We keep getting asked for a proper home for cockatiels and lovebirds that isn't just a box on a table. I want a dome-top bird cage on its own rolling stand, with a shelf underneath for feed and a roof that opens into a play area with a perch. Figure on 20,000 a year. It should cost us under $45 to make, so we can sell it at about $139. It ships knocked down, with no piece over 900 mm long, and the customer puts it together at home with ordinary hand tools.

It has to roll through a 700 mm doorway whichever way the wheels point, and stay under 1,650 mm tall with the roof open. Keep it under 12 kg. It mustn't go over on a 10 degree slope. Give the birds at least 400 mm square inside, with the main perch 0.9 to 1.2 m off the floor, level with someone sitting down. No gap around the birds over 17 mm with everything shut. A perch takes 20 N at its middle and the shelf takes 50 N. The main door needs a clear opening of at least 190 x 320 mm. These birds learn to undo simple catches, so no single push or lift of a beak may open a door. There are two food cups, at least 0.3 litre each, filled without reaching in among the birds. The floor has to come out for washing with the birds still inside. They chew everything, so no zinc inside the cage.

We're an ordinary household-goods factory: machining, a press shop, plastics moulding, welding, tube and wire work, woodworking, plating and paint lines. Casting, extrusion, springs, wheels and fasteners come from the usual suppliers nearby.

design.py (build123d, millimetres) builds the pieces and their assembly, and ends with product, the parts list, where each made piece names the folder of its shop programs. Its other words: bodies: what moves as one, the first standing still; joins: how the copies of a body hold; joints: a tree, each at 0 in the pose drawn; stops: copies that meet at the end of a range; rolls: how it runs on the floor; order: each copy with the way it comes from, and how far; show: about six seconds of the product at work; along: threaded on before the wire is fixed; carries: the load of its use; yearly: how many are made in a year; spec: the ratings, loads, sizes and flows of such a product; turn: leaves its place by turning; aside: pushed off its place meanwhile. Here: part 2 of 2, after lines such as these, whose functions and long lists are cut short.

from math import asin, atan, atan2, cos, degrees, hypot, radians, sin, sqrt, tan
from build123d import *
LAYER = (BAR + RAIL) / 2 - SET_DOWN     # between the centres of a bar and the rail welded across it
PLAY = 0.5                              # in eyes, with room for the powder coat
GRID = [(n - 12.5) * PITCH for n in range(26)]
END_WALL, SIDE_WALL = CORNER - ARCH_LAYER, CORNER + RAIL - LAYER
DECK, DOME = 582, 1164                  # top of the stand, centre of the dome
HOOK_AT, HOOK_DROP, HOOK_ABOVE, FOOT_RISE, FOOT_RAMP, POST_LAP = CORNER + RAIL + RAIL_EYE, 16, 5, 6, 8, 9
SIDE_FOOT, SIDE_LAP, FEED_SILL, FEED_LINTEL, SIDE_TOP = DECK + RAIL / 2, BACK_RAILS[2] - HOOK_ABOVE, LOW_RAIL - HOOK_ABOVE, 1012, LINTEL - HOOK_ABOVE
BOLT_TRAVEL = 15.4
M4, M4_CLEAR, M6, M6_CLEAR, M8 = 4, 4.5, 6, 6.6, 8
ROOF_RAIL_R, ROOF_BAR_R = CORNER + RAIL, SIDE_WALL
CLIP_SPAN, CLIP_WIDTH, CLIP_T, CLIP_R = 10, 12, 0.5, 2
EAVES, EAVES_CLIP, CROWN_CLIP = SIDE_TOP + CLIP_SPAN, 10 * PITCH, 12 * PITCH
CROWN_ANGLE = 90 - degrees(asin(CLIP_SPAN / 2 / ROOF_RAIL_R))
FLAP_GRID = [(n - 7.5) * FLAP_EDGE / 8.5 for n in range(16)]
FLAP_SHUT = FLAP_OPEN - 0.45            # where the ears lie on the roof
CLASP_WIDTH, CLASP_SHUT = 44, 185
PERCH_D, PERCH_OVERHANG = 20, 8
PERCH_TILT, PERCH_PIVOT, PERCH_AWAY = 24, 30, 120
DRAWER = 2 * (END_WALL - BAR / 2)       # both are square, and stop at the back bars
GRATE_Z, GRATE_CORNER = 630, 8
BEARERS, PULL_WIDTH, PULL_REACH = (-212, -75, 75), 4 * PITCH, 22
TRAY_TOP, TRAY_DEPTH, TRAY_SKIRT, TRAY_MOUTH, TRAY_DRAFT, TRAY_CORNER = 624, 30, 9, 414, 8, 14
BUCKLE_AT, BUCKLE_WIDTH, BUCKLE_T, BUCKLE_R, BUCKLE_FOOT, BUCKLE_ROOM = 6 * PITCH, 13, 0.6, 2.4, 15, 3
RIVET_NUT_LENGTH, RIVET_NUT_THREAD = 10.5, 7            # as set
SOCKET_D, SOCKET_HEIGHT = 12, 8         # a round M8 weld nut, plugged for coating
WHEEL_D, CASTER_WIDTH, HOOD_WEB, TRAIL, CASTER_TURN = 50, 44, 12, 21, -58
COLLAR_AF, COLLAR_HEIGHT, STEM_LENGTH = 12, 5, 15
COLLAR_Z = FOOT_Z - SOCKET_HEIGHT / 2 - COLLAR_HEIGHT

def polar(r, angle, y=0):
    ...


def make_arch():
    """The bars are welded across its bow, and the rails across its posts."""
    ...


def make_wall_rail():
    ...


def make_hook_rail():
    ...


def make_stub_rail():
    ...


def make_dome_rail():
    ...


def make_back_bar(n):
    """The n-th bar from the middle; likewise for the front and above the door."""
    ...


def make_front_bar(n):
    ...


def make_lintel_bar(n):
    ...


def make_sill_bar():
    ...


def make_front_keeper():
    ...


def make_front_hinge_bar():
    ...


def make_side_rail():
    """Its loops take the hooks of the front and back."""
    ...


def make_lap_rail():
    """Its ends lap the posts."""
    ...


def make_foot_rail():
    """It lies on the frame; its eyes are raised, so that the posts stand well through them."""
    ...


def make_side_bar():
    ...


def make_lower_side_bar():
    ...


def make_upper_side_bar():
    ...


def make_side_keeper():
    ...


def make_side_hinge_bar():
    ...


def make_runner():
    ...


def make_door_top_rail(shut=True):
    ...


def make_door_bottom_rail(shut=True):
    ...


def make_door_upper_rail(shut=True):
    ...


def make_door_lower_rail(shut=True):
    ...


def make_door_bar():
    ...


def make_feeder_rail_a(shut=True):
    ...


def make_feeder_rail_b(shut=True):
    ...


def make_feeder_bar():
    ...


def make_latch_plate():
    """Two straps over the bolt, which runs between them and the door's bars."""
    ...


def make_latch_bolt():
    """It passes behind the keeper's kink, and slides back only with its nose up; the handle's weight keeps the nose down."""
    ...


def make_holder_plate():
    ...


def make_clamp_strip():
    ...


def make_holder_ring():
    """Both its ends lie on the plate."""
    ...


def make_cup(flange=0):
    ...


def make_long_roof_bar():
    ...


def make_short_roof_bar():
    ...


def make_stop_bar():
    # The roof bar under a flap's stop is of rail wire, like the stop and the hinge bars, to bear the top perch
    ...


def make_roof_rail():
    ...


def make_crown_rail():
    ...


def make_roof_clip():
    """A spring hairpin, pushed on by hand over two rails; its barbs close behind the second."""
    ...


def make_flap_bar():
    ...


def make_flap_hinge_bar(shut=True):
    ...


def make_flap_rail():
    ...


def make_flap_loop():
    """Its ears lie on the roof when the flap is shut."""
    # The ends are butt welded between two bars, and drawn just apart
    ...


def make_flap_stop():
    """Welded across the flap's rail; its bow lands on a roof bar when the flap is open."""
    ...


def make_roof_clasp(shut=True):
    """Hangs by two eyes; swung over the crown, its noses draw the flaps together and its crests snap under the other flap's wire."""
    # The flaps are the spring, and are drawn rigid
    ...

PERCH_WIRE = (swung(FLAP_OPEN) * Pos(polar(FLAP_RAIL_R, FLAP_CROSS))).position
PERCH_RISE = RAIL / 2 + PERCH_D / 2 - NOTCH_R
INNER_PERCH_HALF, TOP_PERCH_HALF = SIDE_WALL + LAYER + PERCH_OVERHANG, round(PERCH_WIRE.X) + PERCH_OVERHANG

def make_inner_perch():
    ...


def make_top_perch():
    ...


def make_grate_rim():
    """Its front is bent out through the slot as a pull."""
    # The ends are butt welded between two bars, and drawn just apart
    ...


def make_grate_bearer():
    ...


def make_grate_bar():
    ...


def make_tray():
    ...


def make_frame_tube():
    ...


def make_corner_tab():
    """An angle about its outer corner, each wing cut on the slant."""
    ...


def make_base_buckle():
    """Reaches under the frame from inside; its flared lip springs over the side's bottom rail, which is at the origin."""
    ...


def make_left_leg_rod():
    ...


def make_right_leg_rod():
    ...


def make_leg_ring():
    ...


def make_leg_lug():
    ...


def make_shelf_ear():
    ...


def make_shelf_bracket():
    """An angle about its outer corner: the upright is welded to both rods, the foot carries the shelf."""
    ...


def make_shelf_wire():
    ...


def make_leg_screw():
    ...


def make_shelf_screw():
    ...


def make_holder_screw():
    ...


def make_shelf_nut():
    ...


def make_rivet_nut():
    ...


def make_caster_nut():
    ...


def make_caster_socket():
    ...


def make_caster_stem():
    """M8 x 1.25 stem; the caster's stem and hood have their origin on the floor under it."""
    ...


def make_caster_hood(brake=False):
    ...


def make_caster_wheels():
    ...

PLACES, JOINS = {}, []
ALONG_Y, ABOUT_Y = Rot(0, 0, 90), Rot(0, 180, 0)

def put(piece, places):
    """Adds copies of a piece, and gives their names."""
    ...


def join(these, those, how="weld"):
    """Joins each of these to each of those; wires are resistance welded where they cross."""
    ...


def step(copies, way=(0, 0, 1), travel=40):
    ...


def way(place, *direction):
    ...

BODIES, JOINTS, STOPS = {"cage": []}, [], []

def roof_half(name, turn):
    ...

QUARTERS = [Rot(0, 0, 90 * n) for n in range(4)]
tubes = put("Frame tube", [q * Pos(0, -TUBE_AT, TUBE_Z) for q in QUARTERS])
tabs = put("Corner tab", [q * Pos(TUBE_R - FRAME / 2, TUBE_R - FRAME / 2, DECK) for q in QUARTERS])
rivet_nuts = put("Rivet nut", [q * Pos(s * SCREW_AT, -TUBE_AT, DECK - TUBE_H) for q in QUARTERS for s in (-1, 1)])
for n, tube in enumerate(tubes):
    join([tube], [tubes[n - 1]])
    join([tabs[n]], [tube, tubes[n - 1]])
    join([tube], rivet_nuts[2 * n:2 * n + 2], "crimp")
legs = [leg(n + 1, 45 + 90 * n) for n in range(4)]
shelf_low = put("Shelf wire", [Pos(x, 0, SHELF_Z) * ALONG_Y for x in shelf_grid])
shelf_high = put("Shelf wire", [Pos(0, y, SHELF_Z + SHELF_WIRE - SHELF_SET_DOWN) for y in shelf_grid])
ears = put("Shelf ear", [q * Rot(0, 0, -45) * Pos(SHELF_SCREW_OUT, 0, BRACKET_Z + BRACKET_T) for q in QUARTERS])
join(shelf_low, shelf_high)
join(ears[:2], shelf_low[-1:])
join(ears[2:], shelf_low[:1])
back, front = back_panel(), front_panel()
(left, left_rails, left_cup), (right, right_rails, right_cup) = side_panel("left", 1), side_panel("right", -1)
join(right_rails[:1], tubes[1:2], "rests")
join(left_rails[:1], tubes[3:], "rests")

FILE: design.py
inner_perch = put("Inner perch", [Pos(0, GRID[13], FEED_LINTEL + PERCH_RISE)])
join(inner_perch, [left_rails[3], right_rails[3]], "rests")
buckles = put("Base buckle", [q * Pos(SIDE_WALL + LAYER, s * BUCKLE_AT, SIDE_FOOT) * Rot(90, 0, 0) for q in QUARTERS[::2] for s in (-1, 1)])
join(buckles[:2], right_rails[:1], "snap")

join(buckles[2:], left_rails[:1], "snap")

# Roof; its rails lie on the two arches
(left_roof, _), (right_roof, right_crown) = roof_half("left", 180), roof_half("right", 0)
eaves_clips = put("Roof clip", [q * Pos(ROOF_RAIL_R, s * EAVES_CLIP, EAVES) * Rot(90, 0, -90) for q in QUARTERS[::2] for s in (-1, 1)])
crown_clips = put("Roof clip", [Pos(-CLIP_SPAN / 2, s * CROWN_CLIP, DOME + polar(ROOF_RAIL_R, CROWN_ANGLE).Z) * Rot(90, 0, 0) for s in (-1, 1)])
join(eaves_clips[:2], right_rails[-1:], "snap")
join(eaves_clips[2:], left_rails[-1:], "snap")
join(crown_clips[:1], right_crown[:1], "snap")
join(crown_clips[1:], right_crown[1:], "snap")
clasp_at = Rot(0, 0, 180) * Pos(0, 0, DOME) * Pos(PERCH_WIRE)
BODIES["clasp"] = put("Roof clasp", [clasp_at * Pos(0, 0, -PLAY)])       # its closed eyes hang on the cross wire
left_roof["steps"].append({"put": BODIES["clasp"], "path": [[13, 0, 0], [0, 0, -8], [-60, 0, 0]]})
perch_at = Pos(0, FLAP_GRID[7], DOME + PERCH_WIRE.Z + PERCH_RISE)
BODIES["top perch"] = put("Top perch", [perch_at])

# Grate and tray
rim = put("Grate rim", [Pos(0, 0, GRATE_Z)])
bearers = put("Grate bearer", [Pos(0, y, GRATE_Z) for y in BEARERS])
grate_bars = put("Grate bar", [Pos(x, 0, GRATE_Z + LAYER) * ALONG_Y for x in GRID])      # front to back, so that they slide under the front wall
join(rim, bearers)
join(grate_bars, rim + bearers)
BODIES["grate"], BODIES["tray"] = rim + bearers + grate_bars, put("Tray", [Pos(0, 0, TRAY_TOP)])


def copies(piece, shape):
    return [place * shape for place in PLACES[piece]]


if __name__ == "__main__":
    assembly = Compound(children=[
        *copies("Frame tube", make_frame_tube()),  # Frame tube
        *copies("Corner tab", make_corner_tab()),  # Corner tab
        *copies("Rivet nut", make_rivet_nut()),  # Rivet nut
        *copies("Left leg rod", make_left_leg_rod()),  # Left leg rod
        *copies("Right leg rod", make_right_leg_rod()),  # Right leg rod
        *copies("Leg ring", make_leg_ring()),  # Leg ring
        *copies("Caster socket", make_caster_socket()),  # Caster socket
        *copies("Shelf bracket", make_shelf_bracket()),  # Shelf bracket
        *copies("Leg lug", make_leg_lug()),  # Leg lug
        *copies("Leg screw", make_leg_screw()),  # Leg screw
        *copies("Shelf screw", make_shelf_screw()),  # Shelf screw
        *copies("Shelf nut", make_shelf_nut()),  # Shelf nut
        *copies("Brake caster stem", make_caster_stem()),  # Brake caster stem
        *copies("Brake caster hood", make_caster_hood(brake=True)),  # Brake caster hood
        *copies("Brake caster wheels", make_caster_wheels()),  # Brake caster wheels
        *copies("Caster stem", make_caster_stem()),  # Caster stem
        *copies("Caster hood", make_caster_hood()),  # Caster hood
        *copies("Caster wheels", make_caster_wheels()),  # Caster wheels
        *copies("Caster nut", make_caster_nut()),  # Caster nut
        *copies("Shelf wire", make_shelf_wire()),  # Shelf wire
        *copies("Shelf ear", make_shelf_ear()),  # Shelf ear
        *copies("Arch", make_arch()),  # Arch
        *copies("Wall rail", make_wall_rail()),  # Wall rail
        *copies("Hook rail", make_hook_rail()),  # Hook rail
        *copies("Dome rail", make_dome_rail()),  # Dome rail
        *copies("Back bar 1", make_back_bar(1)),  # Back bar 1
        *copies("Back bar 2", make_back_bar(2)),  # Back bar 2
        *copies("Back bar 3", make_back_bar(3)),  # Back bar 3
        *copies("Back bar 4", make_back_bar(4)),  # Back bar 4
        *copies("Back bar 5", make_back_bar(5)),  # Back bar 5
        *copies("Back bar 6", make_back_bar(6)),  # Back bar 6
        *copies("Back bar 7", make_back_bar(7)),  # Back bar 7
        *copies("Back bar 8", make_back_bar(8)),  # Back bar 8
        *copies("Back bar 9", make_back_bar(9)),  # Back bar 9
        *copies("Back bar 10", make_back_bar(10)),  # Back bar 10
        *copies("Back bar 11", make_back_bar(11)),  # Back bar 11
        *copies("Back bar 12", make_back_bar(12)),  # Back bar 12
        *copies("Back bar 13", make_back_bar(13)),  # Back bar 13
        *copies("Stub rail", make_stub_rail()),  # Stub rail
        *copies("Front bar 8", make_front_bar(8)),  # Front bar 8
        *copies("Front bar 9", make_front_bar(9)),  # Front bar 9
        *copies("Front bar 10", make_front_bar(10)),  # Front bar 10
        *copies("Front bar 11", make_front_bar(11)),  # Front bar 11
        *copies("Front bar 12", make_front_bar(12)),  # Front bar 12
        *copies("Front bar 13", make_front_bar(13)),  # Front bar 13
        *copies("Front keeper", make_front_keeper()),  # Front keeper
        *copies("Front hinge bar", make_front_hinge_bar()),  # Front hinge bar
        *copies("Lintel bar 1", make_lintel_bar(1)),  # Lintel bar 1
        *copies("Lintel bar 2", make_lintel_bar(2)),  # Lintel bar 2
        *copies("Lintel bar 3", make_lintel_bar(3)),  # Lintel bar 3
        *copies("Lintel bar 4", make_lintel_bar(4)),  # Lintel bar 4
        *copies("Lintel bar 5", make_lintel_bar(5)),  # Lintel bar 5
        *copies("Lintel bar 6", make_lintel_bar(6)),  # Lintel bar 6
        *copies("Sill bar", make_sill_bar()),  # Sill bar
        *copies("Door bar", make_door_bar()),  # Door bar
        *copies("Door bottom rail", make_door_bottom_rail()),  # Door bottom rail
        *copies("Door lower rail", make_door_lower_rail()),  # Door lower rail
        *copies("Door upper rail", make_door_upper_rail()),  # Door upper rail
        *copies("Door top rail", make_door_top_rail()),  # Door top rail
        *copies("Latch bolt", make_latch_bolt()),  # Latch bolt
        *copies("Latch plate", make_latch_plate()),  # Latch plate
        *copies("Foot rail", make_foot_rail()),  # Foot rail
        *copies("Lap rail", make_lap_rail()),  # Lap rail
        *copies("Side rail", make_side_rail()),  # Side rail
        *copies("Side bar", make_side_bar()),  # Side bar
        *copies("Side keeper", make_side_keeper()),  # Side keeper
        *copies("Side hinge bar", make_side_hinge_bar()),  # Side hinge bar
        *copies("Lower side bar", make_lower_side_bar()),  # Lower side bar
        *copies("Upper side bar", make_upper_side_bar()),  # Upper side bar
        *copies("Runner", make_runner()),  # Runner
        *copies("Feeder bar", make_feeder_bar()),  # Feeder bar
        *copies("Feeder rail A", make_feeder_rail_a()),  # Feeder rail A
        *copies("Feeder rail B", make_feeder_rail_b()),  # Feeder rail B
        *copies("Holder plate", make_holder_plate()),  # Holder plate
        *copies("Holder ring", make_holder_ring()),  # Holder ring
        *copies("Clamp strip", make_clamp_strip()),  # Clamp strip
        *copies("Holder screw", make_holder_screw()),  # Holder screw
        *copies("Cup", make_cup()),  # Cup
        *copies("Inner perch", make_inner_perch()),  # Inner perch
        *copies("Base buckle", make_base_buckle()),  # Base buckle
        *copies("Roof rail", make_roof_rail()),  # Roof rail
        *copies("Crown rail", make_crown_rail()),  # Crown rail
        *copies("Long roof bar", make_long_roof_bar()),  # Long roof bar
        *copies("Short roof bar", make_short_roof_bar()),  # Short roof bar
        *copies("Stop bar", make_stop_bar()),  # Stop bar
        *copies("Flap bar", make_flap_bar()),  # Flap bar
        *copies("Flap hinge bar", make_flap_hinge_bar()),  # Flap hinge bar

        *copies("Flap rail", make_flap_rail()),  # Flap rail
        *copies("Flap loop", make_flap_loop()),  # Flap loop
        *copies("Flap stop", make_flap_stop()),  # Flap stop
        *copies("Roof clip", make_roof_clip()),  # Roof clip
        *copies("Roof clasp", make_roof_clasp()),  # Roof clasp
        *copies("Top perch", make_top_perch()),  # Top perch
        *copies("Grate rim", make_grate_rim()),  # Grate rim
        *copies("Grate bearer", make_grate_bearer()),  # Grate bearer
        *copies("Grate bar", make_grate_bar()),  # Grate bar
        *copies("Tray", make_tray()),  # Tray
    ])

JOINTS += [
    {"name": "clasp", "type": "hinge", "on": "left flap", "moves": "clasp", "at": clasp_at.position, "axis": [0, 1, 0], "slack": True},
    # The top perch is captive: the flaps are sprung apart by hand to free its ends, and are drawn rigid
    {"name": "top perch", "type": "slide", "on": "cage", "moves": "top perch", "at": perch_at.position, "axis": [0, 0, 1], "range": [0, PERCH_AWAY], "comes_out": True, "lifts_off": True},
    *[{"name": name, "type": "slide", "on": "cage", "moves": name, "at": [0, 0, z], "axis": [0, -1, 0], "range": [0, DRAWER + 10], "comes_out": True, "lifts_off": True}
      for name, z in (("grate", GRATE_Z), ("tray", TRAY_TOP))],
]
STOPS += [{"joint": "grate", "at": 0, "between": [rim[0], "Back bar 1-1"]}, {"joint": "tray", "at": 0, "between": ["Tray-1", "Back bar 1-1"]}]


def made(name, material="mild steel S235", finish="black paint", **words):
    return {name: {"folder": name.lower().replace(" ", "_"), "material": material, "finish": finish, **words}}


def thread(male, d, pitch, start, end):
    return [{"male": male, "d": d, "pitch": pitch, "from": [0, 0, start], "to": [0, 0, end]}]


PIECES = {name: made(name)[name] for name in PLACES}
# Hinge and clasp eyes are closed before their panel is coated, though closing is listed as the last step
for name in ("Door top rail", "Door bottom rail", "Door upper rail", "Door lower rail", "Feeder rail A", "Feeder rail B", "Flap hinge bar", "Roof clasp"):
    PIECES |= made(name, set=True)
for name in ("Latch plate", "Holder plate", "Clamp strip", "Corner tab", "Leg lug", "Shelf ear", "Shelf bracket"):
    PIECES |= made(name, "steel DC01")
for name in ("Roof clip", "Base buckle"):
    PIECES |= made(name, "stainless spring steel 301", flexible=True)
for name in ("Inner perch", "Top perch"):
    PIECES |= made(name, "beech", "beech")
for kind, unit in (("Caster", "twin-wheel caster 50 mm, M8 x 15 stem, 25 kg"), ("Brake caster", "twin-wheel caster 50 mm with brake, M8 x 15 stem, 25 kg")):
    stem_foot = COLLAR_Z + COLLAR_HEIGHT
    PIECES[f"{kind} stem"] = {"bought": unit, "material": "steel", "finish": "zinc steel", "grams": 20, "threads": thread(True, M8, 1.25, stem_foot, stem_foot + STEM_LENGTH)}
    PIECES[f"{kind} hood"] = {"bought": unit, "material": "PA6", "finish": "black plastic", "grams": 25}
    PIECES[f"{kind} wheels"] = {"bought": unit, "material": "PA6", "finish": "black plastic", "grams": 40}
PIECES |= made("Cup", "stainless steel 304", "polished stainless steel", set=True) | made("Tray", "PP", "black plastic") | {
    "Leg screw": {"bought": "ISO7380 M6x12", "finish": "blackened steel"},
    "Shelf screw": {"bought": "ISO7380 M4x12", "finish": "blackened steel"},
    "Holder screw": {"bought": "ISO7045 M4x8", "finish": "stainless steel"},
    "Caster nut": {"bought": "DIN1587 M8", "finish": "zinc steel"},
    "Shelf nut": {"bought": "ISO10511 M4", "finish": "blackened steel"},
    "Rivet nut": {"bought": "rivet nut M6 x 12, small countersunk head", "material": "steel", "finish": "zinc steel", "grams": 4, "threads": thread(False, M6, 1, RIVET_NUT_LENGTH - RIVET_NUT_THREAD, RIVET_NUT_LENGTH)},
    "Caster socket": {"bought": "round weld nut M8, 12 x 8", "material": "mild steel S235", "finish": "black paint", "grams": 4, "threads": thread(False, M8, 1.25, -SOCKET_HEIGHT / 2, SOCKET_HEIGHT / 2)},
}


def every(piece):
    return [f"{piece}-{n + 1}" for n in range(len(PLACES[piece]))]


product = {
    "name": "Dome-top bird cage on a rolling stand",
    "yearly": 20000,
    "pieces": PIECES,
    "bodies": BODIES,
    "joins": JOINS,
    "joints": JOINTS,
    "stops": STOPS,
    # Each weldment is powder coated before nuts, screws, casters and cups go on; walls, roof and stand then go together by hand
    "order": [
        {"group": "frame", "steps": [step(tubes[::2]), step(tubes[1::2]), step(tabs), step(rivet_nuts, (0, 0, -1))]},
        *[group for group, _ in legs],
        {"group": "shelf", "steps": [step(shelf_low), step(shelf_high), step(ears, (0, 0, -1))]},
        step(["@frame"]), step(["@leg 1"], legs[0][1], 120), step(["@leg 2"], legs[1][1], 120), step(["@shelf"], (0, -1, 0), 500),
        step(["@leg 3"], legs[2][1], 120), step(["@leg 4"], legs[3][1], 120),
        *[{"put": every("Leg screw")[2 * n:2 * n + 2], "path": [[0, 0, -18], [150 * v for v in out]]} for n, (_, out) in enumerate(legs)],
        *[{"put": [copy], "path": [[0, 0, 140], [120 * v for v in out]]} for copy, (_, out) in zip(every("Shelf screw"), legs)],
        *[{"put": [copy], "path": [[0, 0, -15], [-60 * v for v in out], [0, 0, -200]]} for copy, (_, out) in zip(every("Shelf nut"), legs)],
        back, front, left, right, left_roof, right_roof,
        # The cage is lifted only once the clipped roof ties the sides to the arches, so that no wall can drop off its hooks
        {"group": "cage", "steps": [
            step(["@back"]), step(["@front"]),
            *[{"put": [side], "path": [[0, 0, -HOOK_DROP], [x, 0, 0]]} for side, x in (("@left", -120), ("@right", 120))],
            {"put": inner_perch, "turn": {"at": [-INNER_PERCH_HALF - PERCH_PIVOT, 0, FEED_LINTEL + PERCH_D + 4], "axis": [0, -1, 0], "angle": PERCH_TILT}, "path": [polar(18, PERCH_TILT), [0, 0, 400]]},
            step(["@left roof"], travel=260), {"put": ["Top perch-1"], "path": [[0, 0, 3], [20, 0, 0], [0, 0, 60]]},
            {**step(["@right roof"], (1, 0, 0), 260), "aside": {"Top perch-1": [0, 0, 3]}},
            step(eaves_clips, travel=25), step(crown_clips, (-1, 0, 0), 25)]},
        step(["@cage"]), step(buckles[:2], (-1, 0, 0), 20), step(buckles[2:], (1, 0, 0), 20),
        {"group": "grate", "steps": [step(rim), step(bearers), step(grate_bars)]}, step(["@grate"], (0, -1, 0), 470), step(["Tray-1"], (0, -1, 0), 470),
        *left_cup, *right_cup,
    ],
    "show": [
        {"move": {"roll": 150}, "seconds": 0.8},
        {"move": {"door latch.turn": -180, "left feeder latch.turn": -180}, "seconds": 0.6},
        {"move": {"door latch.slide": BOLT_TRAVEL, "left feeder latch.slide": BOLT_TRAVEL}, "seconds": 0.4},
        {"move": {"door": 100, "left feeder": 100, "tray": 250, "grate": 130}, "seconds": 1.2},
        {"move": {"top perch": PERCH_AWAY, "tray": 0, "grate": 0}, "seconds": 1},
        {"move": {"left flap": FLAP_SHUT, "right flap": FLAP_SHUT, "door": 0, "left feeder": 0}, "seconds": 1.1},
        {"move": {"door latch.slide": 0, "left feeder latch.slide": 0}, "seconds": 0.3},
        {"move": {"door latch.turn": 0, "left feeder latch.turn": 0, "clasp": CLASP_SHUT}, "seconds": 0.7},
    ],
    "rolls": {"along": way(Rot(0, 0, CASTER_TURN), -1, 0, 0),
              "wheels": [[f"wheel {n}", BODIES[f"wheel {n}"][0]] for n in range(1, 5)]},
    "carries": [{"on": ["Inner perch-1"], "newtons": 20}, {"on": ["Top perch-1"], "newtons": 20}, {"on": shelf_high, "newtons": 50}],
    "spec": {"size": [595, 595, 1500], "grams": 10400},
}
